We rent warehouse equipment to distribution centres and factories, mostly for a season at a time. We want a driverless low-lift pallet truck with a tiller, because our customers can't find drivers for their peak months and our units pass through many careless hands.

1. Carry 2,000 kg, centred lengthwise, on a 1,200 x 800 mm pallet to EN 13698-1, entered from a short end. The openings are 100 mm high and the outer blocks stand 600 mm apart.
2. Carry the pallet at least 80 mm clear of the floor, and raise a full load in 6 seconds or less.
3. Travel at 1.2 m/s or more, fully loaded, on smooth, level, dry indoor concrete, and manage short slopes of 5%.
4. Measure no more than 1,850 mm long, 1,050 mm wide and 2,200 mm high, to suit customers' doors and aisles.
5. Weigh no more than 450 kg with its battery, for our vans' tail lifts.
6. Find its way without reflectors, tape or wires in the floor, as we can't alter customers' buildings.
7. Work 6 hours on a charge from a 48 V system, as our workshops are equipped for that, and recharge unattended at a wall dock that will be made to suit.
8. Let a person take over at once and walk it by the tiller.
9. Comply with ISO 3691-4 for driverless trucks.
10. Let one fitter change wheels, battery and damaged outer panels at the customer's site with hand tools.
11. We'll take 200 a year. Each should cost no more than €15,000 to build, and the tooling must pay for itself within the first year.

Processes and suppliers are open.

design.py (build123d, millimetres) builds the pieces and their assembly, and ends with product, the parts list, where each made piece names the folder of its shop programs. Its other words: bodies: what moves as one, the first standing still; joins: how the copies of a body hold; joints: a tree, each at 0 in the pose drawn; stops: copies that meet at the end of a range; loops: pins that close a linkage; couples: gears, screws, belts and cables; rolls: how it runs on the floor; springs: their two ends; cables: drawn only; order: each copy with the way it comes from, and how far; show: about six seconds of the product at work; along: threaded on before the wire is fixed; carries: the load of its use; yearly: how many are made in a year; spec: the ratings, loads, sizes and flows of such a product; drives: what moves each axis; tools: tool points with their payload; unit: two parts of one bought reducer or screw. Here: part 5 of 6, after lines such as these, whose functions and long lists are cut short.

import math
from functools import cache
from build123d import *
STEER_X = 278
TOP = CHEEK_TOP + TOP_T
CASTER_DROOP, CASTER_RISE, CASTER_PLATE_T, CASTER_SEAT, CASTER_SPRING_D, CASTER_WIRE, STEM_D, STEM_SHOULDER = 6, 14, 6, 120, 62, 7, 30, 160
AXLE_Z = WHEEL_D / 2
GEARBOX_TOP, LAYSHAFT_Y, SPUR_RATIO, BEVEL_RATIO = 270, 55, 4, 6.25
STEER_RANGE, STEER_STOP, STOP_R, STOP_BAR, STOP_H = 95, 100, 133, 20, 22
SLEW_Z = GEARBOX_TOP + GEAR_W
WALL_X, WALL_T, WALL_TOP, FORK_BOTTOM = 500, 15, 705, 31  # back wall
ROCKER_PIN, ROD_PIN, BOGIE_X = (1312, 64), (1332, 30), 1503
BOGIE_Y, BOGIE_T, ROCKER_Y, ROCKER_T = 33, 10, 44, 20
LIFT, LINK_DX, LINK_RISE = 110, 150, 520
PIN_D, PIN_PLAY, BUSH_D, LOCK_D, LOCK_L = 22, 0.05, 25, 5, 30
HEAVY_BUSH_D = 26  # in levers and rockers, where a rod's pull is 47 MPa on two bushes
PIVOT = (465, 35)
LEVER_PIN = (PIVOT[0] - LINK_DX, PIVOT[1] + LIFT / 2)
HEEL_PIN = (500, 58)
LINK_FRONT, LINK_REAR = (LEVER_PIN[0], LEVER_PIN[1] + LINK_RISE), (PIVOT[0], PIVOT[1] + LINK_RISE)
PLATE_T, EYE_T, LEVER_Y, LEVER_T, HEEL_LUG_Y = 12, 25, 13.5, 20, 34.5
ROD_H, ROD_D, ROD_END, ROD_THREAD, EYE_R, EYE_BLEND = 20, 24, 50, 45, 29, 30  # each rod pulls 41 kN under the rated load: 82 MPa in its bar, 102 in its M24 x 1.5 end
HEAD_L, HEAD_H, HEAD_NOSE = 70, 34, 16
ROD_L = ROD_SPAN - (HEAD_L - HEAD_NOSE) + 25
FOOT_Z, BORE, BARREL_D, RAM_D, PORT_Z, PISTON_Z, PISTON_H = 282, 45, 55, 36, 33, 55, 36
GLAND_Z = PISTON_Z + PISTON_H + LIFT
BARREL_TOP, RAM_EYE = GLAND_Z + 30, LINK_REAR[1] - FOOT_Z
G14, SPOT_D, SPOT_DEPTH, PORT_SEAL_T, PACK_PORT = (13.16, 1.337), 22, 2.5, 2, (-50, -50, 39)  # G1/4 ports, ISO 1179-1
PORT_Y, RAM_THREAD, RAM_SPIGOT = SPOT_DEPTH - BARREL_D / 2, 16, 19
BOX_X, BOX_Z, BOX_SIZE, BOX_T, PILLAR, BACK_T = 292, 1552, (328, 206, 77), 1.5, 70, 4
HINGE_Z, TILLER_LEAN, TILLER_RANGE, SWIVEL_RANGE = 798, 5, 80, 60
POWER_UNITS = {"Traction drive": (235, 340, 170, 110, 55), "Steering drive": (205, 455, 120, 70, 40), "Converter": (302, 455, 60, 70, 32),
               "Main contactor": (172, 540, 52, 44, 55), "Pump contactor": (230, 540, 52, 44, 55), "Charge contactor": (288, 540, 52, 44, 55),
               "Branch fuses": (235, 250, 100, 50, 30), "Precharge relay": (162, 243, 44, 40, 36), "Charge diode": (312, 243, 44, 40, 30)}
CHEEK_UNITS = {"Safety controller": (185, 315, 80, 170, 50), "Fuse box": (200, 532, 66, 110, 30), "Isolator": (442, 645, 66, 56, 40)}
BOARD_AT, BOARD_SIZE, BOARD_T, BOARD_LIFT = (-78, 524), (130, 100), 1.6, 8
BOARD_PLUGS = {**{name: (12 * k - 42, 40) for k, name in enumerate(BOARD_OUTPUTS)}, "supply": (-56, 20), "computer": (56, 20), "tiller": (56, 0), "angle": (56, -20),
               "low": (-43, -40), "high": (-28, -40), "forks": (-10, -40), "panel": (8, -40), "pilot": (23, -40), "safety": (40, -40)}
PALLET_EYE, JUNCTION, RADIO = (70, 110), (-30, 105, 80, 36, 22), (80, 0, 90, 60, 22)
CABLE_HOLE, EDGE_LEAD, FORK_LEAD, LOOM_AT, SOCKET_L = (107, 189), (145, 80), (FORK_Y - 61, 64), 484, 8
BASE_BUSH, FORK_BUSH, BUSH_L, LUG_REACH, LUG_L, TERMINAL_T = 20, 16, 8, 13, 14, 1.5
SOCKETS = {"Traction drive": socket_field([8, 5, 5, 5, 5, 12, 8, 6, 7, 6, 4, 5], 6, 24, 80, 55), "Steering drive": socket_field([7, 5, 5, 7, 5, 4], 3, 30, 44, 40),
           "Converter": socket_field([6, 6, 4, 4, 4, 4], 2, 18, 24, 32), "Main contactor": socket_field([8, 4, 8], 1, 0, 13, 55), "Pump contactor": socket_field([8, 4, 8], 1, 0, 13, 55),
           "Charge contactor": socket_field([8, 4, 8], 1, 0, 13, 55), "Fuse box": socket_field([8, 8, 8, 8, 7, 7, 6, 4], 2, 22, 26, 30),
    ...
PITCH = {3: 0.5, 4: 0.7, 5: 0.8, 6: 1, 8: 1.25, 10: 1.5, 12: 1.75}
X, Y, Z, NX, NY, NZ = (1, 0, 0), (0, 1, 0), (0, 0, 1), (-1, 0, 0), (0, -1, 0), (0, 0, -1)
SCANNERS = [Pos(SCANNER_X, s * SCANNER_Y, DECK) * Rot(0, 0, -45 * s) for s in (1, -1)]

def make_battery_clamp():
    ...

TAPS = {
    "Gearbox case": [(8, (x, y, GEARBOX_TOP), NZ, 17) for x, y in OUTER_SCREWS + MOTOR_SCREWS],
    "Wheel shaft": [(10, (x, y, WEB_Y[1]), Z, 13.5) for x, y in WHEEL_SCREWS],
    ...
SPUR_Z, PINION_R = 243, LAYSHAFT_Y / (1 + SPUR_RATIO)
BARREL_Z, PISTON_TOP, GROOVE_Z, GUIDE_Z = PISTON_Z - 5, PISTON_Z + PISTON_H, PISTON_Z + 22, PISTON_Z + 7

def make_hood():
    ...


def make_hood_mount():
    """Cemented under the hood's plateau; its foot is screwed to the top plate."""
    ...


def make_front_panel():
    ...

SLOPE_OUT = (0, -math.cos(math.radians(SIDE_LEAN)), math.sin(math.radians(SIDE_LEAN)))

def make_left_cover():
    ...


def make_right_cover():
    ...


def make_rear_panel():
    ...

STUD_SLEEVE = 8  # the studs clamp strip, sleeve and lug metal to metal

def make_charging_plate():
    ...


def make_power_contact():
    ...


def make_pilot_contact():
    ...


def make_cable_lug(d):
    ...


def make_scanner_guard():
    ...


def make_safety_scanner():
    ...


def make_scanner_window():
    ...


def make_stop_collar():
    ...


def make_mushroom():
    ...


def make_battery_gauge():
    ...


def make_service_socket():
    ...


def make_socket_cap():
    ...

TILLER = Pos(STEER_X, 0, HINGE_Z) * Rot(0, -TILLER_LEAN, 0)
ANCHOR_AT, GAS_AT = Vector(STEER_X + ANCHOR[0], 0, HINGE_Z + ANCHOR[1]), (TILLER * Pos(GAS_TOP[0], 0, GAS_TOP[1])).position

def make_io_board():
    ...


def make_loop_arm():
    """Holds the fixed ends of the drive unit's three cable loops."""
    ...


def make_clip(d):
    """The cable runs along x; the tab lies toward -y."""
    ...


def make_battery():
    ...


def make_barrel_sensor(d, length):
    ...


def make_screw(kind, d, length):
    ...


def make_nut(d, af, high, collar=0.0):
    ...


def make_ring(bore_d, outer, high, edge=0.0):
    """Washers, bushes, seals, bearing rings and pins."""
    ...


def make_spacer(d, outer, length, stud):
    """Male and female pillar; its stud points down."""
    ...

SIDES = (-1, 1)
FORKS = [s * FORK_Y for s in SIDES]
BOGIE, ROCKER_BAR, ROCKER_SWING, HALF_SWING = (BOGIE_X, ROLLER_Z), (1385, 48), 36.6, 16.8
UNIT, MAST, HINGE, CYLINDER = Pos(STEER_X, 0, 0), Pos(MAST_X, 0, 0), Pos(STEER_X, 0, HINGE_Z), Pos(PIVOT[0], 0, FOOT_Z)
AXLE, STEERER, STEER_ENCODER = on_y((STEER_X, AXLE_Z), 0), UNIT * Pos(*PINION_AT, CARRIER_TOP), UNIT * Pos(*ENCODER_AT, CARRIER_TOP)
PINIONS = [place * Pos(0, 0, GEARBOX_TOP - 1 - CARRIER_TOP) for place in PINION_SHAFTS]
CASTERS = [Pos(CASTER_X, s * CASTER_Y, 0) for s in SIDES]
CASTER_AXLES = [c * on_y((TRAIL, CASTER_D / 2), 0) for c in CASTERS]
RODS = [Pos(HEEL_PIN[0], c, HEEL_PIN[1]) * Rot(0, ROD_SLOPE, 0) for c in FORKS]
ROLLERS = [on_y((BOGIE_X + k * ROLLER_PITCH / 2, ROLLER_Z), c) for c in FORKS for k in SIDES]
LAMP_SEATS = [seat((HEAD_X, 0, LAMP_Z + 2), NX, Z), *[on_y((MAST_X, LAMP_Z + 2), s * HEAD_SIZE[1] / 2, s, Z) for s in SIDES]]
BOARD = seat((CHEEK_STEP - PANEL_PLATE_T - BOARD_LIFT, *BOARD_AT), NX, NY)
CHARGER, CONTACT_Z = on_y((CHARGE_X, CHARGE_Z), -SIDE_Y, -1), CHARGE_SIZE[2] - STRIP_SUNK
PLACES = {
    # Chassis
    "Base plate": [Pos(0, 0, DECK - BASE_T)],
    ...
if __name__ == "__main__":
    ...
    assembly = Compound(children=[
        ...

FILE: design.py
        *[place * make_io_board() for place in PLACES["IO board"]],  # IO board
        *[place * make_spacer(3, 5.5, BOARD_LIFT, 4) for place in PLACES["Board pillar"]],  # Board pillar
        *[place * make_screw("ISO7380", 3, 6) for place in PLACES["Board screw"]],  # Board screw
        *[place * make_battery() for place in PLACES["Battery"]],  # Battery
        *[place * make_battery_clamp() for place in PLACES["Battery clamp"]],  # Battery clamp
        *[place * make_screw("ISO4762", 6, 10) for place in PLACES["Clamp screw"]],  # Clamp screw
        *[place * make_barrel_sensor(12, 50) for place in PLACES["Lift switch"]],  # Lift switch
        *[place * make_nut(12, 17, 4) for place in PLACES["Lift switch nut"]],  # Lift switch nut
        *[place * make_loop_arm() for place in PLACES["Loop arm"]],  # Loop arm
        *[place * make_screw("ISO4762", 5, 12) for place in PLACES["Loop arm screw"]],  # Loop arm screw
        *[place * make_clip(12) for place in PLACES["Motor cable clip"]],  # Motor cable clip
        *[place * make_clip(5) for place in PLACES["Cable clip"]],  # Cable clip
        *[place * make_screw("ISO7380", 4, 6) for place in PLACES["Clip screw"]],  # Clip screw
        *[place * make_ring(5, BASE_BUSH + 0.4, BUSH_L) for place in PLACES["Base lead bush"]],  # Base lead bush
        *[place * make_hood() for place in PLACES["Hood"]],  # Hood
        *[place * make_hood_mount() for place in PLACES["Hood mount"]],  # Hood mount
        *[place * make_ring(5.3, 15, 1.2) for place in PLACES["Mount washer"]],  # Mount washer
        *[place * make_screw("ISO7380", 5, 12) for place in PLACES["Mount screw"]],  # Mount screw
        *[place * make_front_panel() for place in PLACES["Front panel"]],  # Front panel
        *[place * make_screw("ISO7380", 4, 8) for place in PLACES["Hood screw"]],  # Hood screw
        *[place * make_left_cover() for place in PLACES["Left cover"]],  # Left cover
        *[place * make_right_cover() for place in PLACES["Right cover"]],  # Right cover
        *[place * make_rear_panel() for place in PLACES["Rear panel"]],  # Rear panel
        *[place * make_screw("ISO7380", 5, 10) for place in PLACES["Cover screw"]],  # Cover screw
        *[place * make_stop_collar() for place in PLACES["Side stop collar"]],  # Side stop collar
        *[place * make_mushroom() for place in PLACES["Side stop button"]],  # Side stop button
        *[place * make_battery_gauge() for place in PLACES["Battery gauge"]],  # Battery gauge
        *[place * make_ring(0, 52, 1) for place in PLACES["Gauge dial"]],  # Gauge dial
        *[place * make_nut(52, 58, 4) for place in PLACES["Gauge nut"]],  # Gauge nut
        *[place * make_service_socket() for place in PLACES["Service socket"]],  # Service socket
        *[place * make_socket_cap() for place in PLACES["Socket cap"]],  # Socket cap
        *[place * make_nut(22, 27, 4) for place in PLACES["Cover nut"]],  # Cover nut
        *[place * make_charging_plate() for place in PLACES["Charging plate"]],  # Charging plate
        *[place * make_power_contact() for place in PLACES["Power contact"]],  # Power contact
        *[place * make_pilot_contact() for place in PLACES["Pilot contact"]],  # Pilot contact
        *[place * make_screw("ISO10642", 5, 12) for place in PLACES["Contact screw"]],  # Contact screw
        *[place * make_screw("ISO10642", 5, 30) for place in PLACES["Contact stud"]],  # Contact stud
        *[place * make_ring(5.3, STUD_SLEEVE, CONTACT_Z) for place in PLACES["Contact sleeve"]],  # Contact sleeve
        *[place * make_cable_lug(7) for place in PLACES["Power lug"]],  # Power lug
        *[place * make_cable_lug(2) for place in PLACES["Pilot lug"]],  # Pilot lug
        *[place * make_nut(5, 8, 4.7, 1.5) for place in PLACES["Lug nut"]],  # Lug nut
        *[place * make_nut(5, 8, 4.7) for place in PLACES["Contact nut"]],  # Contact nut
        *[place * make_screw("ISO4762", 5, 20) for place in PLACES["Charging plate screw"]],  # Charging plate screw
        *[place * make_nut(5, 8, 4.7, 1.5) for place in PLACES["Charging plate nut"]],  # Charging plate nut
        *[place * make_scanner_guard() for place in PLACES["Scanner guard"]],  # Scanner guard
        *[place * make_screw("ISO10642", 4, 10) for place in PLACES["Guard screw"]],  # Guard screw
        *[place * make_safety_scanner() for place in PLACES["Safety scanner"]],  # Safety scanner
        *[place * make_scanner_window() for place in PLACES["Scanner window"]],  # Scanner window
        *[place * make_screw("ISO4762", 4, 30) for place in PLACES["Scanner screw"]],  # Scanner screw
    ])

# ================================================================ The product
S235, S355, DC01, C45, CRMO, ALU = "mild steel S235", "structural steel S355", "steel DC01", "steel C45", "alloy steel 42CrMo4", "aluminium 6061-T6"
GREY, BLUE, ZINC, STEEL, BLACKENED = "#4a4a4a paint", "#45498f paint", "zinc steel", "steel", "blackened steel"
DARK, BLACK, RED, ORANGE, RUBBER = "#444444 plastic", "black plastic", "#e01010 plastic", "#f0a010 plastic", "black rubber"
CASTER, CASTER_WHEEL = "spring-loaded swivel castor 100, 450 kg, plate 80 x 60, 37 N/mm, travel 20", "castor wheel 100 x 40, polyurethane on iron, with sleeve"
LOAD_ROLLER = "load roller 82 x 64, cast polyurethane bonded on steel, 47 mm seats, 650 kg"
DRIVE_WHEEL = "drive wheel 230 x 75, polyurethane on iron, five holes on 80"
SLEWING = "four-point slewing bearing 168 x 240 x 28, sealed"
GEARBOX = "upright helical and bevel gearbox 25:1, 400 N m, taper roller bearings, oil filled"
MOTOR = "servo motor 48 V 1.5 kW, 4.8 N m, 3000 rpm, 130 flange"
BRAKE, ENCODER = "spring-applied brake 16 N m, 24 V 25 W", "incremental safety encoder 2500 lines, 5 V, two channels"
WHEEL_ANGLE = "absolute multiturn safety encoder 24 V 2 W, on a bearing flange with 14 mm keyed shaft"
MAST_CONNECTOR = "round modular connector 56 mm with bayonet ring: 30 poles 24 V and four Ethernet inserts"
COVER_CONNECTOR = "modular connector with locking lever: 2 x 80 A, 12 signal poles and an Ethernet insert"
STEERING = "servo motor 48 V 400 W, 1.27 N m, with absolute encoder and planetary reducer 40:1"
POWER_PACK = "hydraulic power pack 48 V 0.8 kW, gear pump 0.75 cm3, check valve, relief valve 160 bar, lowering solenoid 24 V, flow valve, tank 1 l"
ANGLE_SENSOR, GAS_SPRING = "hollow-shaft absolute encoder 25 mm, 24 V, CAN", "gas spring 8/19, stroke 40, 600 N"
TILLER_HEAD = "tiller head 24 V, CAN, with throttle, belly button, keypad, key switch and tilt switch; two safety contacts each for belly button and tilt"

SCREEN, DOME_LIDAR, CAMERA = "touch screen 10.1 inch, 24 V 10 W", "3D lidar 360 degrees, 24 V 6.5 W, Ethernet", "depth camera 24 V 5 W, Ethernet"
STOP_BUTTON, SIDE_STOP = "emergency stop button 22 mm, 2 NC", "emergency stop button 22 mm, 2 NC, with collar"
SELECTOR, START_BUTTON = "selector switch 22 mm, 24 V, off, manual and automatic, three contacts", "lit push button 22 mm, 24 V, 2 NO"
BEACON_LAMP, LINE_LAMP, AERIAL = "LED beacon 24 V 2 W", "LED boundary line lamp 24 V 5 W", "Wi-Fi aerial with bulkhead socket"
GAUGE, SOCKET, SCANNER = "battery gauge 52 mm, 24 V, CAN", "Ethernet service socket with cap", "safety laser scanner 270 degrees, 24 V 4 W, switched fields"


def made(material, finish, threads=None):
    return {"material": material, "finish": finish, **({"threads": threads} if threads else {})}


def stock(name, finish=None):
    return {"bought": name, **({"finish": finish} if finish else {})}


def bought(name, material, finish, grams, threads=None):
    return {"bought": name, "grams": grams, **made(material, finish, threads)}


def thread(d, at, along, length, pitch=None, male=False):
    return {"male": male, "d": d, "pitch": pitch or PITCH[d], "from": list(at), "to": list(Vector(at) + Vector(along) * length)}


def taps(name):
    return [thread(*hole) for hole in TAPS[name]]


def bush(bore_d, outer, length):
    return bought(f"wrapped bronze bush {bore_d}x{outer}x{length}, PTFE lined", "bronze", "bronze", round((outer**2 - bore_d**2) * length / 160))


def heavy_bush(length):
    return bought(f"filament-wound bush {PIN_D}x{HEAVY_BUSH_D}x{length}, PTFE lined, 140 MPa swinging", "phenolic laminate", "#303030 plastic", round(0.3 * length))


def grommet(hole):
    return bought(f"rubber grommet for a {hole} mm hole", "rubber EPDM", RUBBER, round(hole / 12, 1))


def panel_nut(d, pitch):
    return bought(f"panel nut M{d}x{pitch}", "brass", "nickel", round(d / 4), [thread(d, (0, 0, 0), Z, 4, pitch)])


def pillar(d, length, stud):
    return bought(f"spacer pillar M{d}x{length}, male and female", "steel", ZINC, round(d * d * length / 55, 1),
                  [thread(d, (0, 0, 0), NZ, stud, male=True), thread(d, (0, 0, length), NZ, min(10, length - 1.5))])


M22 = [thread(22, (0, 0, 0), NZ, 14, 1, True)]
SPRING_PIN = bought(f"spring pin ISO 8752 {LOCK_D}x{LOCK_L}", "spring steel", BLACKENED, 3)
PIECES = {
    # Chassis
    "Base plate": made(S235, GREY),
    "Bumper rail": made(S235, GREY),
    "Safety edge": bought("bumper safety edge 20 x 25, 8k2", "rubber EPDM", "#3d3d3d rubber", 750),
    "Left cheek": made(S355, GREY),
    "Right cheek": made(S355, GREY),
    "Drive shelf": made(S355, GREY),
    "Cross beam": made(S355, GREY),
    "Cylinder lug": made(S355, GREY),
    "Outrigger": made(S355, GREY),
    "Lever lug": made(S355, GREY),
    "Caster ring": made(S235, GREY),
    "Caster cap": made(S355, GREY),
    "Ledge": made(S235, GREY),
    "Drive ledge": made(S355, GREY),
    "Bulkhead": made(S355, GREY),
    "Front wall": made(S355, GREY),
    "Hood bracket": made(S235, GREY),
    "Battery tray": made(S235, GREY),
    "Top plate": made(S235, GREY),
    "Top plate screw": stock("ISO4762 M8x25"),
    "Caster plate": bought(CASTER, "steel", ZINC, 620),
    "Caster stem": bought(CASTER, "steel", ZINC, 500),
    "Caster spring": bought(CASTER, "spring steel", BLACKENED, 310),
    "Caster fork": bought(CASTER, "steel", ZINC, 500),
    "Caster wheel": bought(CASTER_WHEEL, "polyurethane", ORANGE, 850),
    "Caster sleeve": bought(CASTER_WHEEL, "steel", STEEL, 70),
    "Caster axle": stock("ISO4017 M12x70"),
    "Caster nut": stock("ISO7040 M12"),
    "Caster screw, thread lock": stock("ISO4762 M8x16"),
    # Drive and steering unit
    "Carrier": made(S355, GREY),
    "Ledge screw, thread lock": stock("ISO4762 M8x30"),
    "Steering stop": made(S355, GREY),
    "Slewing inner ring": bought(SLEWING, "steel", STEEL, 1700, taps("Slewing inner ring")),
    "Slewing outer ring": bought(SLEWING, "steel", STEEL, 2450, taps("Slewing outer ring")),
    "Carrier screw": stock("ISO4762 M8x30"),
    "Ring gear screw": stock("ISO4762 M8x50"),
    "Steering stop screw, thread lock": stock("ISO4762 M8x12"),
    "Ring gear": made(CRMO, BLACKENED),
    "Gearbox case": bought(GEARBOX, "cast iron", "#30363c paint", 15500, taps("Gearbox case")),
    "Gearbox pinion": bought(GEARBOX, "steel", STEEL, 60),
    "Layshaft": bought(GEARBOX, "steel", STEEL, 950),
    "Wheel shaft": bought(GEARBOX, "steel", STEEL, 2700, taps("Wheel shaft")),
    "Wheel bearing": bought(GEARBOX, "steel", STEEL, 270),
    "Wheel shaft seal": bought(GEARBOX, "rubber NBR", RUBBER, 15),
    "Wheel rim": bought(DRIVE_WHEEL, "cast iron", GREY, 5400),
    "Drive tyre": bought(DRIVE_WHEEL, "polyurethane", ORANGE, 1200),
    "Wheel screw, thread lock": stock("ISO4762 M10x25"),
    "Traction motor housing": bought(MOTOR, "aluminium", "black paint", 2600, taps("Traction motor housing")),
    "Traction stator": bought(MOTOR, "steel", "copper", 6000),
    "Traction rotor": bought(MOTOR, "steel", STEEL, 3300),
    "Motor bearing": bought(MOTOR, "steel", STEEL, 105),
    "Motor screw": stock("ISO4762 M8x25"),
    "Brake": bought(BRAKE, "steel", ZINC, 2000, taps("Brake")),
    "Brake disc": bought(BRAKE, "aluminium", BLACKENED, 130),
    "Brake screw": stock("ISO4762 M6x50"),
    "Traction encoder": bought(ENCODER, "PBT-GF30", BLACK, 60),
    "Encoder disc": bought(ENCODER, "aluminium", "aluminium", 15),
    "Encoder screw": stock("ISO4762 M4x10"),
    "Steering reducer case": bought(STEERING, "steel", "aluminium", 1300),
    "Steering reducer output": bought(STEERING, "steel", STEEL, 500, taps("Pinion shaft")),
    "Steering stator": bought(STEERING, "aluminium", "black paint", 1100),
    "Steering rotor": bought(STEERING, "steel", STEEL, 450),
    "Reducer screw": stock("ISO4762 M5x16"),
    "Steering encoder": bought(WHEEL_ANGLE, "aluminium", "aluminium", 450),
    "Steering encoder shaft": bought(WHEEL_ANGLE, "steel", STEEL, 180, taps("Pinion shaft")),
    "Steering encoder screw": stock("ISO4762 M4x12"),
    "Steering pinion": made(CRMO, BLACKENED),
    "Pinion key": bought("parallel key DIN 6885 5x5x18", "steel", STEEL, 3),
    "Pinion washer": bought("large washer 5.3 x 20 x 2", "steel", ZINC, 5),
    "Pinion screw, thread lock": stock("ISO7380 M5x12"),
    # Lift cylinder and power pack
    "Cylinder foot": made(S355, "black paint"),
    "Cylinder barrel": made(S355, "black paint", [thread(48, (0, 0, BARREL_TOP), NZ, 20, 1.5)]),
    "Cylinder gland": made("phosphor bronze", "bronze", [thread(48, (0, 0, BARREL_TOP - 3), NZ, 14, 1.5, True)]),
    "Piston": made(C45, STEEL, [thread(RAM_THREAD, (0, 0, PISTON_TOP), NZ, RAM_SPIGOT + 3, 1.5)]),
    "Ram": made(C45, "chrome", [thread(RAM_THREAD, (0, 0, PISTON_TOP - 3), NZ, RAM_SPIGOT - 3, 1.5, True)]),
    "Piston seal": bought("U-cup piston seal 45 x 37 x 5.8, polyurethane, 400 bar", "TPU", "#2858b0 rubber", 3),
    "Guide strip": {**bought("slit piston guide strip 9.7 x 1.5", "PTFE", "#7a5a30 plastic", 5), "flexible": True},
    "Wiper": bought("rod wiper 36 x 42 x 6", "rubber NBR", RUBBER, 4),
    "Foot bush": bush(PIN_D, BUSH_D, PLATE_T),
    "Cylinder pin": made(CRMO, BLACKENED),
    "Cylinder lock pin": SPRING_PIN,
    "Port seal": bought("bonded seal G1/4, steel with NBR lip", "steel", ZINC, 3),
    "Hose elbow": bought("swivel elbow G1/4 for hose DN6, 400 bar", "steel", ZINC, 70, [thread(G14[0], (0, 0, 0), NZ, 10, G14[1], True)]),
    "Leak-off elbow": bought("push-in elbow M5 for 4 mm tube", "brass", "nickel", 6, [thread(5, (0, 0, 0), NZ, 3.5, male=True)]),
    "Pump manifold": bought(POWER_PACK, "aluminium", "aluminium", 2300, [thread(G14[0], PACK_PORT, X, 12, G14[1]), *taps("Pump manifold")]),
    "Pump motor": bought(POWER_PACK, "steel", "black paint", 4200),
    "Oil tank": bought(POWER_PACK, "HDPE", "white plastic", 1100),
    "Pump flange screw": stock("ISO4762 M5x16"),
    "Pack screw": stock("ISO4762 M8x110"),
    # Fork frame
    "Back wall": made(S355, GREY, [thread(18, (*PALLET_EYE, 0), Z, WALL_T, 1)]),
    "Rib": made(S355, GREY),
    "Heel lug": made(S355, GREY),
    "Heel gusset": made(S355, GREY),
    "Ram lug": made(S355, GREY),
    "Fork deck": made(S355, GREY),
    "Left fork wall": made(S355, GREY),
    "Right fork wall": made(S355, GREY),
    "Fork nose": made(S355, GREY),
    "Lead guide": made(S235, GREY),
    "Finger strip": bought("self-adhesive EPDM foam strip 15 x 10", "foam", RUBBER, 30),
    "Fork lead bush": bought("slit rubber cable bush 16 x 8 for a 4 mm lead", "rubber EPDM", RUBBER, 2),
    "Riser bush": bought("slit rubber cable bush 16 x 8 for a 5 mm lead", "rubber EPDM", RUBBER, 2),
    "Rocker boss": made(S355, GREY),
    "Pivot pin": made(CRMO, BLACKENED),
    "Rocker pin": made(CRMO, BLACKENED),
    "Ram shaft": made(CRMO, BLACKENED),
    "Pivot lock pin": SPRING_PIN,
    "Boss lock pin": SPRING_PIN,
    "Ram lock pin": SPRING_PIN,
    "Fork tip sensor": bought("photoelectric fork tip sensor 24 V 0.5 W", "PBT-GF30", BLACK, 45, taps("Fork tip sensor")),
    "Tip screw": stock("ISO10642 M5x16"),
    "Pallet sensor": bought("photoelectric pallet sensor M18, 24 V 0.5 W", "brass", "nickel", 45, [thread(18, (0, 0, 0), NZ, 37, 1, True)]),
    "Pallet sensor nut": panel_nut(18, 1),
    "Junction box": bought("sensor junction box, 4 x M8, 24 V", "PBT-GF30", BLACK, 70),
    "Junction screw": stock("ISO4762 M4x10"),
    # Lever shaft, links, rods, rockers and rollers
    "Lever plate": made(S355, GREY),
    "Lever tube": made(S355, GREY),
    "Lever bush": heavy_bush(LEVER_T),
    "Lever pin": made(CRMO, BLACKENED),
    "Lever lock pin": SPRING_PIN,
    "Upper link": made(S355, GREY),
    "Link tube": made(S355, GREY),
    "Link bush": bush(PIN_D, BUSH_D, PLATE_T),
    "Lift target, thread lock": stock("ISO4017 M8x10"),
    "Link shaft": made(CRMO, BLACKENED),
    "Link spacer": made("acetal (POM)", "white plastic"),
    "Link washer": bought("heavy washer 8.4 x 30 x 3", "steel", ZINC, 15),
    "Link screw, thread lock": stock("ISO4762 M8x16"),
    "Pull rod": made(S355, GREY, [thread(ROD_D, (0, 0, ROD_L), NZ, ROD_THREAD, 1.5, True)]),
    "Rod head": made(S355, ZINC, [thread(ROD_D, (HEAD_NOSE - HEAD_L, 0, 0), X, 31, 1.5)]),
    "Rod lock nut": stock("ISO4035 M24x1.5"),
    "Rod pin": made(CRMO, BLACKENED),
    "Rod lock pin": SPRING_PIN,
    "Rocker plate": made(S355, GREY),
    "Rocker bar": made(S355, GREY),
    "Rocker bush": heavy_bush(ROCKER_T),
    "Bogie pin": made(CRMO, BLACKENED),
    "Bogie lock pin": SPRING_PIN,
    "Bogie plate": made(S355, GREY),
    "Bogie bush": bush(PIN_D, BUSH_D, BOGIE_T),
    "Roller axle": made(C45, BLACKENED),
    "Roller core": bought(LOAD_ROLLER, "steel", STEEL, 660),
    "Roller tyre": bought(LOAD_ROLLER, "polyurethane", ORANGE, 185),
    "Roller bearing inner": stock("BEARING 6204"),
    "Roller bearing outer": stock("BEARING 6204"),
    "Roller shim": bought("support ring DIN 988 20x28x2", "steel", STEEL, 5),
    "Axle screw, thread lock": stock("ISO10642 M10x20"),
    # Tiller
    "Tiller flange": made(C45, GREY),
    "Flange screw": stock("ISO10642 M6x20"),
    "Tiller bearing inner": stock("BEARING 6205"),
    "Tiller bearing outer": stock("BEARING 6205"),
    "Bearing cap": made(S235, GREY),
    "Bearing cap screw": stock("ISO10642 M4x10", BLACKENED),
    "Tiller post": made(S355, GREY),
    "Tiller lug": made(S355, GREY),
    "Post spacer": bought("bearing spacer ring 25 x 31 x 2", "steel", STEEL, 4),
    "Stop arm": made(S355, ZINC),
    "Stop arm pin": bought("hardened pull dowel ISO 8735 10x16", "bearing steel 100Cr6", STEEL, 8),
    "Swivel stop": made(S355, GREY),
    "Spring post": bought("post for tension springs, M4, 5 x 32", "steel", ZINC, 7, [thread(4, (0, 0, 0), NZ, 7, male=True)]),
    "Centring spring": made("spring steel", BLACKENED),
    "Angle sensor": bought(ANGLE_SENSOR, "aluminium", BLACK, 90),
    "Angle sensor hub": bought(ANGLE_SENSOR, "aluminium", "aluminium", 25, taps("Angle sensor hub")),
    "Hub set screw": stock("ISO4026 M3x4"),
    "Sensor screw": stock("ISO4762 M4x10"),
    "Hinge pin": made(CRMO, BLACKENED),
    "Anchor pin": made(CRMO, BLACKENED),
    "Knuckle cap": made("acetal (POM)", DARK),
    "Knuckle cap screw, thread lock": stock("ISO10642 M6x16", BLACKENED),
    "Tiller arm": made(S235, GREY),
    "Yoke plate": made(S355, GREY),
    "Hinge bush": made("phosphor bronze", "bronze"),
    "Gas spring pin": stock("ISO2338 8x70"),
    "Gas spring spacer": bought("spacer sleeve 8.2 x 12 x 25", "PA6", BLACK, 2),
    "Gas spring tube": bought(GAS_SPRING, "steel", "black paint", 150),
    "Gas spring rod": bought(GAS_SPRING, "steel", "chrome", 60),
    "Knuckle front": made("PA12", DARK),
    "Knuckle back": made("PA12", DARK),
    "Knuckle screw": stock("ISO7380 M4x6"),
    "Tiller head": bought(TILLER_HEAD, "PA6-GF30", DARK, 1250),
    "Belly button": bought(TILLER_HEAD, "PA6-GF30", RED, 90),
    "Keypad cover": bought(TILLER_HEAD, "PA6-GF30", "#8c8c8c plastic", 160, taps("Keypad cover")),
    "Keypad screw": stock("ISO7380 M4x6"),
    "Head cover": bought(TILLER_HEAD, "PA6-GF30", "#8c8c8c plastic", 80),
    "Left throttle": bought(TILLER_HEAD, "PA6-GF30", RED, 30),
    "Right throttle": bought(TILLER_HEAD, "PA6-GF30", RED, 30),
    "Arm nut": bought("weld nut DIN 929 M6", "mild steel S235", STEEL, 3, [thread(6, (0, 0, -0.75), Z, 5.75)]),
    "Tiller head screw": stock("ISO4762 M6x16"),
    # Mast and screen box
    "Mast foot": made(S235, GREY),
    "Mast": made(S235, GREY),
    "Mast gusset": made(S235, GREY),
    "Mast screw": stock("ISO10642 M10x25", BLACKENED),
    "Mast socket": bought(MAST_CONNECTOR, "PBT-GF30", BLACK, 70),
    "Mast plug": bought(MAST_CONNECTOR, "PBT-GF30", BLACK, 90),
    "Mast socket screw": stock("ISO4762 M4x12"),
    "Screen saddle": made(S235, GREY),
    "Screen back": made(S235, GREY),
    "Mast grommet": grommet(24),
    "Screen grommet": grommet(24),
    "Screen box": made(DC01, GREY),
    "Screen": bought(SCREEN, "ABS", DARK, 1000, taps("Screen")),
    "Screen glass": bought(SCREEN, "glass", "#eef0f2 plastic", 90),
    "Screen pillar": pillar(4, PILLAR, 6),
    "Screen screw": stock("ISO7380 M4x10"),
    "Stop button body": bought(STOP_BUTTON, "PA6", "white plastic", 40, M22),
    "Stop button": bought(STOP_BUTTON, "PA6", RED, 12),
    "Mode switch": bought(SELECTOR, "PA6", "white plastic", 35, M22),
    "Selector knob": bought(SELECTOR, "PA6", DARK, 5),
    "Start button body": bought(START_BUTTON, "PA6", "white plastic", 30, M22),
    "Start button": bought(START_BUTTON, "PC", "#e4e6c8 plastic", 4),
    "Beacon base": bought(BEACON_LAMP, "aluminium", "#c4c4c4 paint", 140, M22),
    "Beacon lens": bought(BEACON_LAMP, "PC", "#18d818 plastic", 25),
    "Box nut": panel_nut(22, 1),
    "Aerial socket": bought(AERIAL, "brass", "white plastic", 12, [thread(8, (0, 0, 0), NZ, 12, 0.75, True)]),
    "Aerial": bought(AERIAL, "TPE", DARK, 25),
    "Aerial nut": panel_nut(8, 0.75),
    "Radio": bought("Wi-Fi client 24 V 4 W, two outside aerials", "aluminium", "aluminium", 180),
    "Radio screw": stock("ISO4762 M4x8"),
    # Sensor head
    "Head plate": made(S235, GREY),
    "Head front": made(S235, GREY),
    "Head back": made(S235, GREY),
    "Shell screw": stock("ISO7380 M4x10", BLACKENED),
    "Head lid": made(ALU, GREY),
    "Lid screw": stock("ISO10642 M5x16", BLACKENED),
    "Lidar pad": made(ALU, "aluminium"),
    "Lidar": bought(DOME_LIDAR, "aluminium", "#b4b6ba paint", 235, taps("Lidar")),
    "Lidar window": bought(DOME_LIDAR, "PC", "#1c1cb4 plastic", 30),
    "Lidar screw": stock("ISO4762 M4x20"),
    "Lamp bracket": made(DC01, GREY),
    "Lamp grommet": grommet(9),
    "Lamp bracket screw": stock("ISO7380 M4x6"),
    "Boundary lamp": bought(LINE_LAMP, "aluminium", "#383838 paint", 190, taps("Boundary lamp")),
    "Lamp lens": bought(LINE_LAMP, "PC", "#a01c1c plastic", 6),
    "Lamp screw, thread lock": stock("ISO7380 M5x10", BLACKENED),
    "Camera bracket": made(S235, GREY),
    "Camera grommet": grommet(12),
    "Camera bracket screw": stock("ISO7380 M4x8"),
    "Camera cradle": made(S235, GREY),
    "Depth camera": bought(CAMERA, "aluminium", GREY, 170, taps("Depth camera")),
    "Camera window": bought(CAMERA, "glass", "#6e7074 plastic", 6),
    "Camera screw": stock("ISO7380 M3x8"),
    "Camera tilt screw, thread lock": stock("ISO7380 M3x8", BLACKENED),
    # Electrics
    "Power plate": made(S235, ZINC),
    "Power plate screw": stock("ISO4762 M5x12"),
    "Traction drive": bought("servo drive 48 V, 40 A, 110 A peak, CAN, safe torque off, brake output, encoder pass-through", "aluminium", "aluminium", 1300),
    "Steering drive": bought("servo drive 48 V, 12 A, 30 A peak, CAN, safe torque off", "aluminium", "aluminium", 400),
    "Converter": bought("DC/DC converter 48 V to 24 V, 8 A", "aluminium", "aluminium", 240),
    "Main contactor": bought("contactor 48 V 150 A, coil 24 V", "PBT-GF30", BLACK, 190),
    "Pump contactor": bought("contactor 48 V 150 A, coil 24 V", "PBT-GF30", BLACK, 190),
    "Charge contactor": bought("contactor 48 V 150 A, coil 24 V", "PBT-GF30", BLACK, 190),
    "Branch fuses": bought("fuse holder 58 V with 40 A and 25 A fuses", "PBT-GF30", BLACK, 110),
    "Precharge relay": bought("precharge relay 58 V 5 A with 22 ohm 25 W resistor, coil 24 V", "aluminium", "aluminium", 90),
    "Charge diode": bought("blocking diode module 100 V 80 A, insulated base", "PBT-GF30", BLACK, 90),
    "Power unit screw": stock("ISO4762 M4x8"),
    "Safety controller": bought("safety controller 24 V 6 W, two channels, with speed and angle monitor, relay contacts and CAN", "PC", "yellow plastic", 520),
    "Speaker": bought("voice alarm speaker 24 V 5 W", "ABS", BLACK, 180),
    "Fuse box": bought("fuse box 58 V with 125 A, 63 A, 10 A and 5 A fuses and negative bar", "PBT-GF30", BLACK, 260),
    "Isolator": bought("battery isolator switch 58 V 150 A, with extension shaft and handle", "PBT-GF30", RED, 170),
    "Cheek unit screw": stock("ISO4762 M4x10"),
    "Speaker screw": stock("ISO4762 M4x10"),
    "Cover socket": bought(COVER_CONNECTOR, "aluminium", "#8c8c8c paint", 320),
    "Cover plug": bought(COVER_CONNECTOR, "aluminium", "#8c8c8c paint", 240),
    "Cover socket screw": stock("ISO4762 M4x10"),
    "Control plate": made(S235, ZINC),
    "Control plate screw": stock("ISO4762 M4x12"),
    "Navigation computer": bought("navigation computer 24 V 25 W, CAN and Ethernet", "aluminium", "#2c3c58 paint", 900),
    "Network switch": bought("Ethernet switch 24 V 4 W, 6 ports with power over Ethernet", "aluminium", "black paint", 260),
    "Control unit screw": stock("ISO4762 M4x8"),
    "IO board": made("FR4", "green"),
    "Board pillar": pillar(3, BOARD_LIFT, 4),
    "Board screw": stock("ISO7380 M3x6"),
    "Battery": bought("LiFePO4 battery 51.2 V 40 Ah with protection, thermistors and CAN, steel case", "steel", "#22303c paint", 23000),
    "Battery clamp": made(S235, ZINC),
    "Clamp screw": stock("ISO4762 M6x10"),
    "Lift switch": bought("inductive proximity switch M12, 4 mm range, 24 V", "brass", "nickel", 25, [thread(12, (0, 0, 0), NZ, 42, 1, True)]),
    "Lift switch nut": panel_nut(12, 1),
    "Loop arm": made(S235, ZINC),
    "Loop arm screw": stock("ISO4762 M5x12"),
    "Motor cable clip": bought("cable P-clip 12 mm", "PA6", BLACK, 2),
    "Cable clip": bought("cable P-clip 5 mm", "PA6", BLACK, 1),
    "Clip screw": stock("ISO7380 M4x6"),
    "Base lead bush": bought("slit rubber cable bush 20 x 8 for a 5 mm lead", "rubber EPDM", RUBBER, 3),
    # Covers and what they carry
    "Hood": made("ABS", BLUE),
    "Hood mount": made("ABS", DARK),
    "Mount washer": bought("large washer ISO 7093 M5", "steel", BLACKENED, 1.5),
    "Mount screw": stock("ISO7380 M5x12", BLACKENED),
    "Front panel": made("ABS", "#2e2e2e plastic"),
    "Hood screw": stock("ISO7380 M4x8"),
    "Left cover": made(DC01, BLUE),
    "Right cover": made(DC01, BLUE),
    "Rear panel": made(DC01, BLUE),
    "Cover screw": stock("ISO7380 M5x10"),
    "Side stop collar": bought(SIDE_STOP, "PA6", "#f0eca0 plastic", 45, M22),
    "Side stop button": bought(SIDE_STOP, "PA6", RED, 12),
    "Battery gauge": bought(GAUGE, "ABS", "#5a5a5a plastic", 70, [thread(52, (0, 0, 0), NZ, 14, 1.5, True)]),
    "Gauge dial": bought(GAUGE, "PC", "#e8e4e0 plastic", 4),
    "Gauge nut": panel_nut(52, 1.5),
    "Service socket": bought(SOCKET, "zinc", "#e0e0e0 paint", 45, M22),
    "Socket cap": bought(SOCKET, "PA6", "#707070 plastic", 10),
    "Cover nut": panel_nut(22, 1),
    "Charging plate": made("acetal (POM)", "#262626 plastic"),
    "Power contact": made("copper", "copper"),
    "Pilot contact": made("copper", "copper"),
    "Contact screw": stock("ISO10642 M5x12"),
    "Contact stud": stock("ISO10642 M5x30", "brass"),
    "Contact sleeve": bought("spacer sleeve 5.3 x 8 x 12", "brass", "brass", 3),
    "Power lug": bought("angled cable lug M5, 10 mm2", "copper", "tin", 6),
    "Pilot lug": bought("angled cable lug M5, 1 mm2", "copper", "tin", 2),
    "Lug nut": stock("ISO7040 M5"),
    "Contact nut": stock("ISO4032 M5"),
    "Charging plate screw": stock("ISO4762 M5x20", BLACKENED),
    "Charging plate nut": stock("ISO7040 M5"),
    "Scanner guard": made(S235, GREY),
    "Guard screw": stock("ISO10642 M4x10", BLACKENED),
    "Safety scanner": bought(SCANNER, "aluminium", "#484848 paint", 190, taps("Safety scanner")),
    "Scanner window": bought(SCANNER, "PC", "#262626 plastic", 40),
    "Scanner screw": stock("ISO4762 M4x30"),
}
for name, piece in PIECES.items():
    if "bought" not in piece:
        piece["folder"] = name.lower().replace(" ", "_")


def every(*names):
    return [f"{name}-{k + 1}" for name in names for k in range(len(PLACES[name]))]


def share(k, of, *names):
    """The k-th of so many equal shares of each piece's copies: one side's, or one roller's."""
    return [copy for name in names for n in [len(PLACES[name]) // of] for copy in every(name)[k * n:(k + 1) * n]]


def place_of(copy):
    name, _, number = copy.rpartition("-")
    return PLACES[name][int(number) - 1]


def joined(how, many, few):
    """Joins the copies of one piece, in turn, to those of another."""
    a, b = every(many), every(few)
    return [[copy, b[k * len(b) // len(a)], how] for k, copy in enumerate(a)]


def put(copies, way=Z, travel=60, **more):
    return {"put": every(copies) if isinstance(copies, str) and copies in PLACES else [copies] if isinstance(copies, str) else copies, "from": list(way), "travel": travel, **more}


def along(copies, *moves):
    return {"put": every(copies) if isinstance(copies, str) and copies in PLACES else [copies] if isinstance(copies, str) else copies, "path": [list(m) for m in moves]}


def axial(copies, travel=40, sign=1):
    """Screws, nuts and pins come in along their own axis."""
    ways = {}
    for copy in every(copies) if isinstance(copies, str) else copies:
        ways.setdefault(tuple(round(sign * v, 5) + 0.0 for v in place_of(copy).z_axis.direction), []).append(copy)
    return [put(some, way, travel) for way, some in ways.items()]


def group(name, *steps):
    return {"group": name, "steps": [s for step in steps for s in (step if isinstance(step, list) else [step])]}


def sideways(name, travel=60):
    return [put(share(k, 2, name), (0, s, 0), travel) for k, s in enumerate(SIDES)]


def hinge(name, on, moves, at, axis=Y, **more):
    return {"name": name, "type": "hinge", "on": on, "moves": moves, "at": list(at), "axis": list(axis), **more}


def xz(at, y=0):
    return [at[0], y, at[1]]


HANDS = ("left", "right")
ROLLER_NAMES = [f"{hand} {end} roller" for hand in HANDS for end in ("front", "rear")]
BODIES = {
    "frame": [],
    "drive unit": every("Slewing outer ring", "Ring gear screw", "Steering stop screw, thread lock", "Ring gear", "Gearbox case", "Wheel bearing", "Wheel shaft seal", "Traction motor housing", "Traction stator",
                        "Motor bearing", "Motor screw", "Brake", "Brake screw", "Traction encoder", "Encoder screw"),
    "drive wheel": every("Wheel shaft", "Wheel rim", "Drive tyre", "Wheel screw, thread lock"),
    "layshaft": every("Layshaft"),
    "traction rotor": every("Traction rotor", "Gearbox pinion", "Brake disc", "Encoder disc"),
    "pinion": every("Steering reducer output") + share(0, 2, "Steering pinion", "Pinion key", "Pinion washer", "Pinion screw, thread lock"),
    "encoder pinion": every("Steering encoder shaft") + share(1, 2, "Steering pinion", "Pinion key", "Pinion washer", "Pinion screw, thread lock"),
    "steering rotor": every("Steering rotor"),
    "barrel": every("Cylinder foot", "Cylinder barrel", "Cylinder gland", "Wiper", "Foot bush", "Leak-off elbow") + ["Port seal-1", "Hose elbow-1"],
    "ram": every("Ram", "Piston", "Piston seal", "Guide strip"),
    "lever shaft": every("Lever plate", "Lever tube", "Lever bush"),
    "upper links": every("Upper link", "Link tube", "Link bush", "Lift target, thread lock"),
    "forks": every("Back wall", "Rib", "Heel lug", "Heel gusset", "Ram lug", "Fork deck", "Left fork wall", "Right fork wall", "Fork nose", "Rocker boss", "Pivot pin", "Rocker pin", "Ram shaft", "Pivot lock pin",
                   "Boss lock pin", "Ram lock pin", "Fork tip sensor", "Tip screw", "Pallet sensor", "Pallet sensor nut", "Junction box", "Junction screw", "Lead guide", "Fork lead bush",
                   "Riser bush", "Finger strip") + every("Cable clip")[-2:] + every("Clip screw")[-2:],
    **{f"{hand} rod": share(k, 2, "Pull rod", "Rod head", "Rod lock nut", "Rod pin", "Rod lock pin") + [f"Lever pin-{k + 3}"] for k, hand in enumerate(HANDS)},
    **{f"{hand} rocker": share(k, 2, "Rocker plate", "Rocker bar", "Rocker bush", "Bogie pin", "Bogie lock pin") for k, hand in enumerate(HANDS)},
    **{f"{hand} bogie": share(k, 2, "Bogie plate", "Bogie bush", "Roller axle", "Roller bearing inner", "Roller shim", "Axle screw, thread lock") for k, hand in enumerate(HANDS)},
    **{name: share(k, 4, "Roller core", "Roller tyre", "Roller bearing outer") for k, name in enumerate(ROLLER_NAMES)},
    **{f"{hand} caster stem": share(k, 2, "Caster stem") for k, hand in enumerate(HANDS)},
    **{f"{hand} caster": share(k, 2, "Caster fork", "Caster sleeve", "Caster axle", "Caster nut") for k, hand in enumerate(HANDS)},
    **{f"{hand} caster wheel": share(k, 2, "Caster wheel") for k, hand in enumerate(HANDS)},
    "tiller post": every("Tiller post", "Tiller lug", "Tiller bearing inner", "Post spacer", "Stop arm", "Stop arm pin", "Angle sensor hub", "Hub set screw", "Hinge pin", "Anchor pin", "Knuckle cap",
                         "Knuckle cap screw, thread lock") + ["Spring post-1"],
    "tiller": every("Tiller arm", "Yoke plate", "Hinge bush", "Gas spring pin", "Knuckle front", "Knuckle back", "Knuckle screw", "Tiller head", "Belly button", "Keypad cover", "Left throttle",
                    "Right throttle", "Keypad screw", "Head cover", "Tiller head screw", "Arm nut", "Gas spring spacer"),
    "gas spring tube": every("Gas spring tube"),
    "gas spring rod": every("Gas spring rod"),
}

# Welds are MAG fillets, but for the butt weld of the barrel, the TIG stitches of the rear panels and the projection welds of the arm nuts
WELDS = [("Bumper rail", "Base plate"), ("Left cheek", "Base plate"), ("Right cheek", "Base plate"), ("Drive shelf", "Left cheek"), ("Drive shelf", "Right cheek"), ("Cross beam", "Left cheek"),
         ("Cross beam", "Right cheek"), ("Cross beam", "Drive shelf"), ("Cylinder lug", "Drive shelf"), ("Outrigger", "Base plate"), ("Lever lug", "Outrigger"), ("Lever lug", "Base plate"),
         ("Caster ring", "Base plate"), ("Caster cap", "Caster ring"), ("Bulkhead", "Base plate"), ("Front wall", "Base plate"), ("Front wall", "Drive shelf"), ("Front wall", "Left cheek"),
         ("Front wall", "Right cheek"), ("Hood bracket", "Base plate"), ("Battery tray", "Right cheek"), ("Heel gusset", "Back wall"), ("Heel gusset", "Fork deck"),
         ("Cylinder barrel", "Cylinder foot"), ("Rib", "Back wall"), ("Heel lug", "Back wall"), ("Ram lug", "Back wall"), ("Fork deck", "Back wall"), ("Left fork wall", "Back wall"),
         ("Right fork wall", "Back wall"), ("Left fork wall", "Fork deck"), ("Right fork wall", "Fork deck"), ("Fork nose", "Fork deck"), ("Lever plate", "Lever tube"), ("Upper link", "Link tube"),
         ("Rocker plate", "Rocker bar"), ("Tiller lug", "Tiller post"), ("Yoke plate", "Tiller arm"), ("Mast", "Mast foot"), ("Mast gusset", "Mast"),
         ("Mast gusset", "Mast foot"), ("Screen saddle", "Mast"), ("Screen saddle", "Screen back"), ("Head plate", "Mast"), ("Steering stop", "Carrier"), ("Swivel stop", "Top plate"),
         ("Lead guide", "Fork deck"), ("Arm nut", "Tiller arm")]
# The gearbox pinion is pressed onto the bare motor, with the shaft's far end on the anvil, so that no bearing takes the force.
PRESSED = [("Riser bush", "Rib"), ("Base lead bush", "Base plate"), ("Gearbox pinion", "Traction rotor"), ("Brake disc", "Traction rotor"), ("Encoder disc", "Traction rotor"),
           ("Wiper", "Cylinder gland"), ("Foot bush", "Cylinder foot"), ("Lever bush", "Lever plate"), ("Link bush", "Upper link"), ("Rocker bush", "Rocker plate"), ("Bogie bush", "Bogie plate"),
           ("Roller bearing outer", "Roller core"), ("Roller bearing inner", "Roller axle"), ("Lever lock pin", "Lever lug"), ("Bogie lock pin", "Rocker plate"), ("Cylinder lock pin", "Cylinder lug"),
           ("Ram lock pin", "Ram lug"), ("Tiller bearing outer", "Tiller flange"), ("Tiller bearing inner", "Tiller post"), ("Stop arm pin", "Stop arm"),
           ("Tiller lug", "Hinge pin"), ("Tiller lug", "Anchor pin"), ("Hinge bush", "Yoke plate"), ("Gas spring pin", "Tiller arm")]
JOINS = [*[j for a, b in WELDS for j in joined("weld", a, b)], *[j for a, b in PRESSED for j in joined("press", a, b)],
         *[[f"{piece}-{k + 1}", f"{hand.title()} {other}-1", "weld"] for k, hand in enumerate(HANDS) for piece, other in (("Outrigger", "cheek"), ("Bulkhead", "cheek"), ("Ledge", "cheek"), ("Drive ledge", "cheek"), ("Rear panel", "cover"))],
         *[[f"Rocker boss-{2 * k + n + 1}", f"{hand.title()} fork wall-{k + 1}", "weld"] for k in (0, 1) for n, hand in enumerate(HANDS)],
         *[[f"{pin}-{k + 1}", f"{eye}-{3 * k + 1}", "press"] for k in (0, 1) for pin, eye in (("Pivot lock pin", "Heel lug"), ("Boss lock pin", "Rocker boss"))],
         *[[f"Rod lock pin-{2 * k + n + 1}", f"{eye}-{k + 1}", "press"] for k in (0, 1) for n, eye in enumerate(("Pull rod", "Rod head"))],
         *[[bush_copy, wall, "press"] for bush_copy, wall in zip(every("Fork lead bush"), ["Back wall-1", "Back wall-1", *every("Rib")])],
         *joined("glue", "Safety edge", "Bumper rail"),
         *joined("glue", "Front panel", "Hood"), *joined("glue", "Hood mount", "Hood"), *joined("glue", "Finger strip", "Back wall")]

JOINTS = [
    hinge("steering", "frame", "drive unit", (STEER_X, 0, SLEW_Z + 14), Z, range=[-STEER_RANGE, STEER_RANGE]),
    hinge("traction", "drive unit", "drive wheel", (STEER_X, 0, AXLE_Z)),
    hinge("layshaft", "drive unit", "layshaft", (STEER_X, LAYSHAFT_Y, SPUR_Z), Z),
    hinge("traction rotor", "drive unit", "traction rotor", (STEER_X, 0, SLEW_Z), Z),
    hinge("pinion", "frame", "pinion", STEERER.position, Z),
    hinge("encoder pinion", "frame", "encoder pinion", STEER_ENCODER.position, Z),
    hinge("steering rotor", "frame", "steering rotor", STEERER.position, Z),
    hinge("cylinder foot", "frame", "barrel", (PIVOT[0], 0, FOOT_Z)),
    {"name": "lift", "type": "slide", "on": "barrel", "moves": "ram", "at": [PIVOT[0], 0, FOOT_Z + GLAND_Z], "axis": list(Z), "range": [0, LIFT]},
    hinge("lever", "frame", "lever shaft", xz(LEVER_PIN)),
    hinge("fork pivot", "lever shaft", "forks", xz(PIVOT)),
    hinge("upper links", "frame", "upper links", xz(LINK_FRONT)),
    *[hinge(f"{hand} rod", "lever shaft", f"{hand} rod", xz(HEEL_PIN, c)) for hand, c in zip(HANDS, FORKS)],
    *[hinge(f"{hand} rocker", "forks", f"{hand} rocker", xz(ROCKER_PIN, c)) for hand, c in zip(HANDS, FORKS)],
    # A bogie rocks freely, and further than this over a sill; its range here is what a level floor asks of it during the lift
    *[hinge(f"{hand} bogie", f"{hand} rocker", f"{hand} bogie", xz(BOGIE, c), range=[-ROCKER_SWING, 0], holds_by="load") for hand, c in zip(HANDS, FORKS)],
    *[hinge(name, f"{name.split()[0]} bogie", name, place.position) for name, place in zip(ROLLER_NAMES, ROLLERS)],
    *[{"name": f"{hand} caster stem", "type": "slide", "on": "frame", "moves": f"{hand} caster stem", "at": list((place * Pos(0, 0, STEM_SHOULDER)).position), "axis": list(Z),
       "range": [-CASTER_DROOP, CASTER_RISE]} for hand, place in zip(HANDS, CASTERS)],
    *[hinge(f"{hand} caster", f"{hand} caster stem", f"{hand} caster", (place * Pos(0, 0, 110)).position, Z) for hand, place in zip(HANDS, CASTERS)],
    *[hinge(f"{hand} caster wheel", f"{hand} caster", f"{hand} caster wheel", place.position) for hand, place in zip(HANDS, CASTER_AXLES)],
    # The tiller steers by wire, 1.5 degrees of the wheel to one of its own; at its stops the upright grips stay a hand's room from the mast.
    # Let go, the centring spring turns it straight and the gas spring stands it up
    hinge("tiller swivel", "frame", "tiller post", (STEER_X, 0, TOP), Z, range=[-SWIVEL_RANGE, SWIVEL_RANGE]),
    hinge("tiller", "tiller post", "tiller", HINGE.position, NY, range=[0, TILLER_RANGE], holds_by="hand"),
    hinge("gas spring eye", "tiller", "gas spring tube", GAS_AT),
    {"name": "gas spring", "type": "slide", "on": "gas spring tube", "moves": "gas spring rod", "at": list(GAS_AT), "axis": list((GAS_AT - ANCHOR_AT).normalized())},
]


def roller_steps(k):
    part = lambda name: share(k, 4, name)
    rings = list(zip(part("Roller bearing inner"), part("Roller bearing outer")))
    return group(f"roller {k + 1}", put(part("Roller core") + part("Roller tyre")), put(part("Roller axle"), Y, 70),
                 *[[put(list(rings[n]), (0, s, 0), 30), put(part("Roller shim")[n], (0, s, 0), 20)] for n, s in enumerate(SIDES)])


def rocker_steps(k):
    part = lambda name: share(k, 2, name)
    both = lambda name, travel=30: [put(share(2 * k + n, 4, name), (0, s, 0), travel) for n, s in enumerate(SIDES)]
    plates = [[group(f"bogie plate {2 * k + n + 1}", put(part("Bogie plate")[n]), put(part("Bogie bush")[n], (0, s, 0), 20)), put(f"@bogie plate {2 * k + n + 1}", (0, s, 0), 20)] for n, s in enumerate(SIDES)]
    bogie = group(f"bogie {k + 1}", *[[roller_steps(r), put(f"@roller {r + 1}", NZ, 90)] for r in (2 * k, 2 * k + 1)], *plates, axial(part("Axle screw, thread lock")))
    return group(f"rocker {k + 1}", put(part("Rocker bar")), both("Rocker plate"), both("Rocker bush"), bogie, put(f"@bogie {k + 1}", NZ, 90), both("Bogie pin", 40), put(part("Bogie lock pin"), NZ, 45))


def rod_steps(k):
    part, tip, s = lambda name: share(k, 2, name), tuple(RODS[k].x_axis.direction), SIDES[k]
    return [group(f"rod {k + 1}", put(part("Pull rod")), put(part("Rod lock nut"), tip), put(part("Rod head"), tip)), put(f"@rod {k + 1}", NZ, 90),
            put(f"Lever pin-{k + 3}", (0, s, 0)), rocker_steps(k), put(f"@rocker {k + 1}", X, 120), put(part("Rod pin"), (0, s, 0), 130), *axial(part("Rod lock pin"), 55, -1)]


def fork_steps(k):
    part = lambda name: share(k, 2, name)
    walls = [[group(f"wall {2 * k + n + 1}", put(part(f"{hand.title()} fork wall")), put(part("Rocker boss")[n], (0, -s, 0), 30)), put(f"@wall {2 * k + n + 1}", NZ, 90)]
             for n, (hand, s) in enumerate(zip(HANDS, SIDES))]
    return [group(f"fork {k + 1}", put(part("Fork deck")), put(part("Heel gusset"), NZ, 90), *walls, put(part("Lead guide"), NZ, 90), put(part("Fork nose"), X, 20)), put(f"@fork {k + 1}", X)]


def lamp_steps(k):
    out = tuple(LAMP_SEATS[k].z_axis.direction)
    return [put(share(k, 3, "Lamp bracket"), out), *axial(share(k, 3, "Lamp bracket screw")), put(share(k, 6, "Lamp grommet"), out, 10),
            put(share(k, 3, "Boundary lamp", "Lamp lens"), out), *axial(share(k, 3, "Lamp screw, thread lock"), 20)]


ARM_UP, ARM_BACK = tuple(TILLER.z_axis.direction), tuple(TILLER.x_axis.direction)
ORDER = group(
    "truck",
    # Drive frame
    put("Base plate"), put("Bumper rail", NX, 480), put("Caster ring"), put("Caster cap"), put("Left cheek"), put("Right cheek"), put("Outrigger", Z, 650), put("Lever lug", X),
    put("Front wall", NX), put("Cross beam", X, 100), put("Drive shelf", Z, 500), put("Cylinder lug"), sideways("Ledge"), put("Drive ledge", Z, 430), put("Battery tray", Y, 200), put("Bulkhead", X), put("Hood bracket"),
    put("Base lead bush", Z, 15),
    *[[put(share(k, 2, "Caster plate", "Caster stem", "Caster spring", "Caster fork"), NZ, 200), *axial(share(k, 2, "Caster screw, thread lock"), 190),
       put(share(k, 2, "Caster wheel", "Caster sleeve"), NZ, 110), *axial(share(k, 2, "Caster axle"), 80), *axial(share(k, 2, "Caster nut"))] for k in (0, 1)],
    # Drive and steering unit
    group("drive unit",
          put(every("Gearbox case", "Layshaft", "Wheel shaft", "Wheel bearing", "Wheel shaft seal")),
          put("Ring gear"), put(every("Slewing outer ring", "Slewing inner ring")), axial("Ring gear screw", 60), axial("Steering stop screw, thread lock"),
          put(every("Wheel rim", "Drive tyre"), NY, 160), axial("Wheel screw, thread lock", 70),
          group("carrier", put("Carrier"), put("Steering stop", NZ),
                put(every("Steering reducer case", "Steering reducer output", "Steering stator", "Steering rotor"), Z, 140), axial("Reducer screw", 200),
                put(every("Steering encoder", "Steering encoder shaft"), Z, 140), axial("Steering encoder screw", 70),
                [put(key, tuple(place.x_axis.direction), 15) for key, place in zip(every("Pinion key"), PINIONS)], put("Steering pinion", NZ), put("Pinion washer", NZ), axial("Pinion screw, thread lock")),
          put("@carrier", Z, 100), axial("Carrier screw", 200)),
    put("@drive unit", Z, 730), axial("Ledge screw, thread lock", 420),
    group("motor", put(every("Traction motor housing", "Traction stator", "Traction rotor", "Motor bearing")), put("Gearbox pinion", NZ, 40),
          put(every("Brake", "Brake disc"), Z, 70), axial("Brake screw", 60), put(every("Traction encoder", "Encoder disc")), axial("Encoder screw")),
    along("@motor", (0, 0, 91), (-260, 0, 0)), axial("Motor screw", 200),
    put("Loop arm", Z, 230), axial("Loop arm screw", 20), put("Motor cable clip", Z, 20), axial(every("Cable clip")[:3], 20), axial(every("Clip screw")[:4], 20),
    # Cylinder and upper links
    put("Lift switch", Y), axial("Lift switch nut"),
    group("cylinder", put("Cylinder foot"), put("Cylinder barrel"), sideways("Foot bush", 30),
          group("ram", put("Ram"), put("Piston", NZ), put("Piston seal", NZ, 40), put("Guide strip", NZ, 25)), put("@ram", Z, 190), put("Cylinder gland", Z, 110), put("Wiper", Z, 80),
          axial("Leak-off elbow", 20)),
    put("@cylinder", Z, 470), put("Cylinder pin", NY, 220), put("Cylinder lock pin", X), put("Port seal-1", NY, 30), put("Hose elbow-1", NY, 30),
    group("links", put("Link tube"), sideways("Upper link"), sideways("Link bush", 20), axial("Lift target, thread lock")), put("@links", Z, 200), put("Link spacer", Z, 140), put("Link shaft", NY, 330),
    axial("Link washer"), axial("Link screw, thread lock"),
    # Fork frame with its linkage
    group("forks", put("Back wall"), put("Rib", NX), put("Heel lug", NX), put("Ram lug", NX), fork_steps(0), fork_steps(1),
          along("Fork tip sensor", (-6, 0, 0), (0, 0, -80)), axial("Tip screw"), put("Pallet sensor", NX), put("Pallet sensor nut", NX), put("Junction box", NX), axial("Junction screw"),
          axial("Fork lead bush", 15, -1), axial("Riser bush", 15, -1), axial(every("Cable clip")[3:], 20), axial(every("Clip screw")[4:], 20), put("Finger strip", NX),
          group("linkage", put("Lever tube"), [put(f"Lever plate-{n}", (0, s, 0)) for n, s in ((2, -1), (1, -1), (3, 1), (4, 1))],
                [put(share(n, 4, "Lever bush"), (0, s, 0), 20) for n, s in enumerate(SIDES * 2)], rod_steps(0), rod_steps(1)),
          put("@linkage", NZ, 130), axial("Pivot pin", 90, -1), axial("Pivot lock pin", 60, -1), axial("Rocker pin", 180, -1), put("Boss lock pin", NX, 45)),
    put("@forks", X, 260), put("Ram shaft", NY, 320), put("Ram lock pin", NX),
    [put(f"Lever pin-{k + 1}", (0, s, 0), 310) for k, s in enumerate(SIDES)], put("Lever lock pin", NZ),
    # Power pack, battery and electrics
    group("pack", put(every("Pump manifold", "Pump motor", "Oil tank")), axial("Pump flange screw", 160), put("Port seal-2", NX, 30), put("Hose elbow-2", NX, 30)), put("@pack", NY, 50), axial("Pack screw", 120),
    group("power plate", put("Power plate"), [put(name, NY) for name in POWER_UNITS], axial("Power unit screw", 70)), put("@power plate", NY), axial("Power plate screw", 70),
    [put(name, Y) for name in CHEEK_UNITS], axial("Cheek unit screw", 70), put("Speaker", Z, 30), axial("Speaker screw"), put("Cover socket"), axial("Cover socket screw"),
    group("control plate", put("Control plate"), put("Navigation computer", NX), put("Network switch", X), axial("Control unit screw", 50), axial("Board pillar"), put("IO board", NX), axial("Board screw")),
    put("@control plate", NX), axial("Control plate screw", 50),
    along("Battery", (0, 0, 23), (0, 240, 0)), along("Battery clamp", (0, 0, 30), (0, 200, 0)), axial("Clamp screw"),

    # Top plate with the tiller
    group("tiller", put("Top plate"), put("Swivel stop", NZ), put("Mast socket", NZ), axial("Mast socket screw"), put("Tiller flange"), axial("Flange screw"),
          put(share(0, 2, "Tiller bearing inner", "Tiller bearing outer"), NZ), put(share(1, 2, "Tiller bearing inner", "Tiller bearing outer")), put("Bearing cap"), axial("Bearing cap screw"),
          group("post", put("Tiller post"), put("Tiller lug")), put("@post", Z, 130), put("Post spacer", NZ),
          group("stop arm", put("Stop arm"), axial(["Spring post-1"])), put("@stop arm", NZ, 90), axial("Stop arm pin"), axial(["Spring post-2"]), put("Centring spring", Y),
          put(every("Angle sensor", "Angle sensor hub"), NZ), axial("Sensor screw"), axial("Hub set screw"),
          group("arm", put("Tiller arm"), along("Arm nut", [-2 * v for v in ARM_BACK], [40 * v for v in ARM_UP]), put("Yoke plate", tuple(-v for v in ARM_UP), 70), [put(f"Hinge bush-{k + 1}", (0, -s, 0), 12) for k, s in enumerate(SIDES)],
                put(every("Gas spring tube", "Gas spring rod"), tuple(-v for v in ARM_UP), 220), put("Gas spring spacer", ARM_UP, 140), put("Gas spring pin", Y, 80)),
          put("@arm", ARM_UP, 80), put("Hinge pin", Y, 110), put("Anchor pin", Y, 80), put("Knuckle front", tuple(-v for v in ARM_BACK)), put("Knuckle back", ARM_BACK), axial("Knuckle screw"),
          axial("Knuckle cap", 20), axial("Knuckle cap screw, thread lock"), put(every("Tiller head", "Belly button", "Keypad cover", "Head cover", "Left throttle", "Right throttle"), ARM_UP, 80),
          axial("Keypad screw"), axial("Tiller head screw")),
    put("@tiller", Z, 100), axial("Top plate screw"),
    # Mast
    group("mast", put("Mast foot"), put("Mast"), put("Mast gusset"), put("Head plate-1", Z, 120), put("Head plate-2"), put("Screen saddle", NX),
          axial([*every("Mast grommet"), "Camera grommet-2", *share(1, 2, "Lamp grommet")], 10, -1), put("Screen back", NX), put("Screen grommet", NX, 10), put("Radio", NX), axial("Radio screw"),
          group("screen box", put("Screen box"),
                put(every("Stop button body", "Stop button"), NX), put(every("Mode switch", "Selector knob"), NX), put(every("Start button body", "Start button"), NX),
                put(every("Beacon base", "Beacon lens")), [put(share(k, 2, "Aerial socket", "Aerial")) for k in (0, 1)], axial("Box nut"), axial("Aerial nut", 15),
                put(every("Screen", "Screen glass"), NX), axial("Screen pillar", 90)),
          put("@screen box", NX, 90), axial("Screen screw"),
          put("Head front", NX, 90), put("Head back", X, 90), axial("Shell screw"), lamp_steps(0), lamp_steps(1), lamp_steps(2),
          put("Camera bracket", NX), axial("Camera bracket screw", 100), put("Camera grommet-1", NX, 10),
          group("camera", put(every("Depth camera", "Camera window")), put("Camera cradle", NZ), axial("Camera screw")), put("@camera", NX), axial("Camera tilt screw, thread lock"),
          group("lidar", put("Head lid"), put("Lidar pad"), put(every("Lidar", "Lidar window")), axial("Lidar screw")), put("@lidar"), axial("Lid screw")),
    put("Mast plug"), put("@mast", Z, 60), axial("Mast screw"),
    # Covers
    group("left cover", put("Left cover"), put("Rear panel-1", X), put(every("Side stop collar", "Side stop button"), SLOPE_OUT), put(every("Battery gauge", "Gauge dial"), SLOPE_OUT),
          put(every("Service socket", "Socket cap"), SLOPE_OUT), axial("Cover nut"), axial("Gauge nut"),
          group("charger", put("Charging plate"), put(every("Power contact", "Pilot contact"), NY), axial("Contact screw"), axial("Contact stud"), put("Contact sleeve", Y), axial("Contact nut"),
                put(every("Power lug", "Pilot lug"), Y, 20), axial("Lug nut", 20)),
          put("@charger", NY), axial("Charging plate screw"), axial("Charging plate nut", 20)),
    put("@left cover", NY, 300), along("Cover plug", (0, 0, 80), (-380, 0, 0)), group("right cover", put("Right cover"), put("Rear panel-2", X)), put("@right cover", Y, 300), axial("Cover screw"),
    group("hood", put("Hood"), put("Front panel", NX), put("Hood mount", X)), put("@hood", NX, 320), axial("Hood screw"), put("Mount washer", Z, 20), axial("Mount screw"),
    put("Scanner guard", Z, 30), axial("Guard screw"), [put(share(k, 2, "Safety scanner", "Scanner window"), tuple(-place.x_axis.direction), 80) for k, place in enumerate(SCANNERS)], axial("Scanner screw"),
    put("Safety edge", NX, 480))["steps"]


def on(place, *at):
    return (place * Pos(*at)).position


def plug(name, k=0):
    _, at, way = SOCKETS[name][k]
    return on(PLACES[name][0], Vector(at) + Vector(way) * SOCKET_L)


def header(name):
    return on(BOARD, *BOARD_PLUGS[name], BOARD_T + 4)
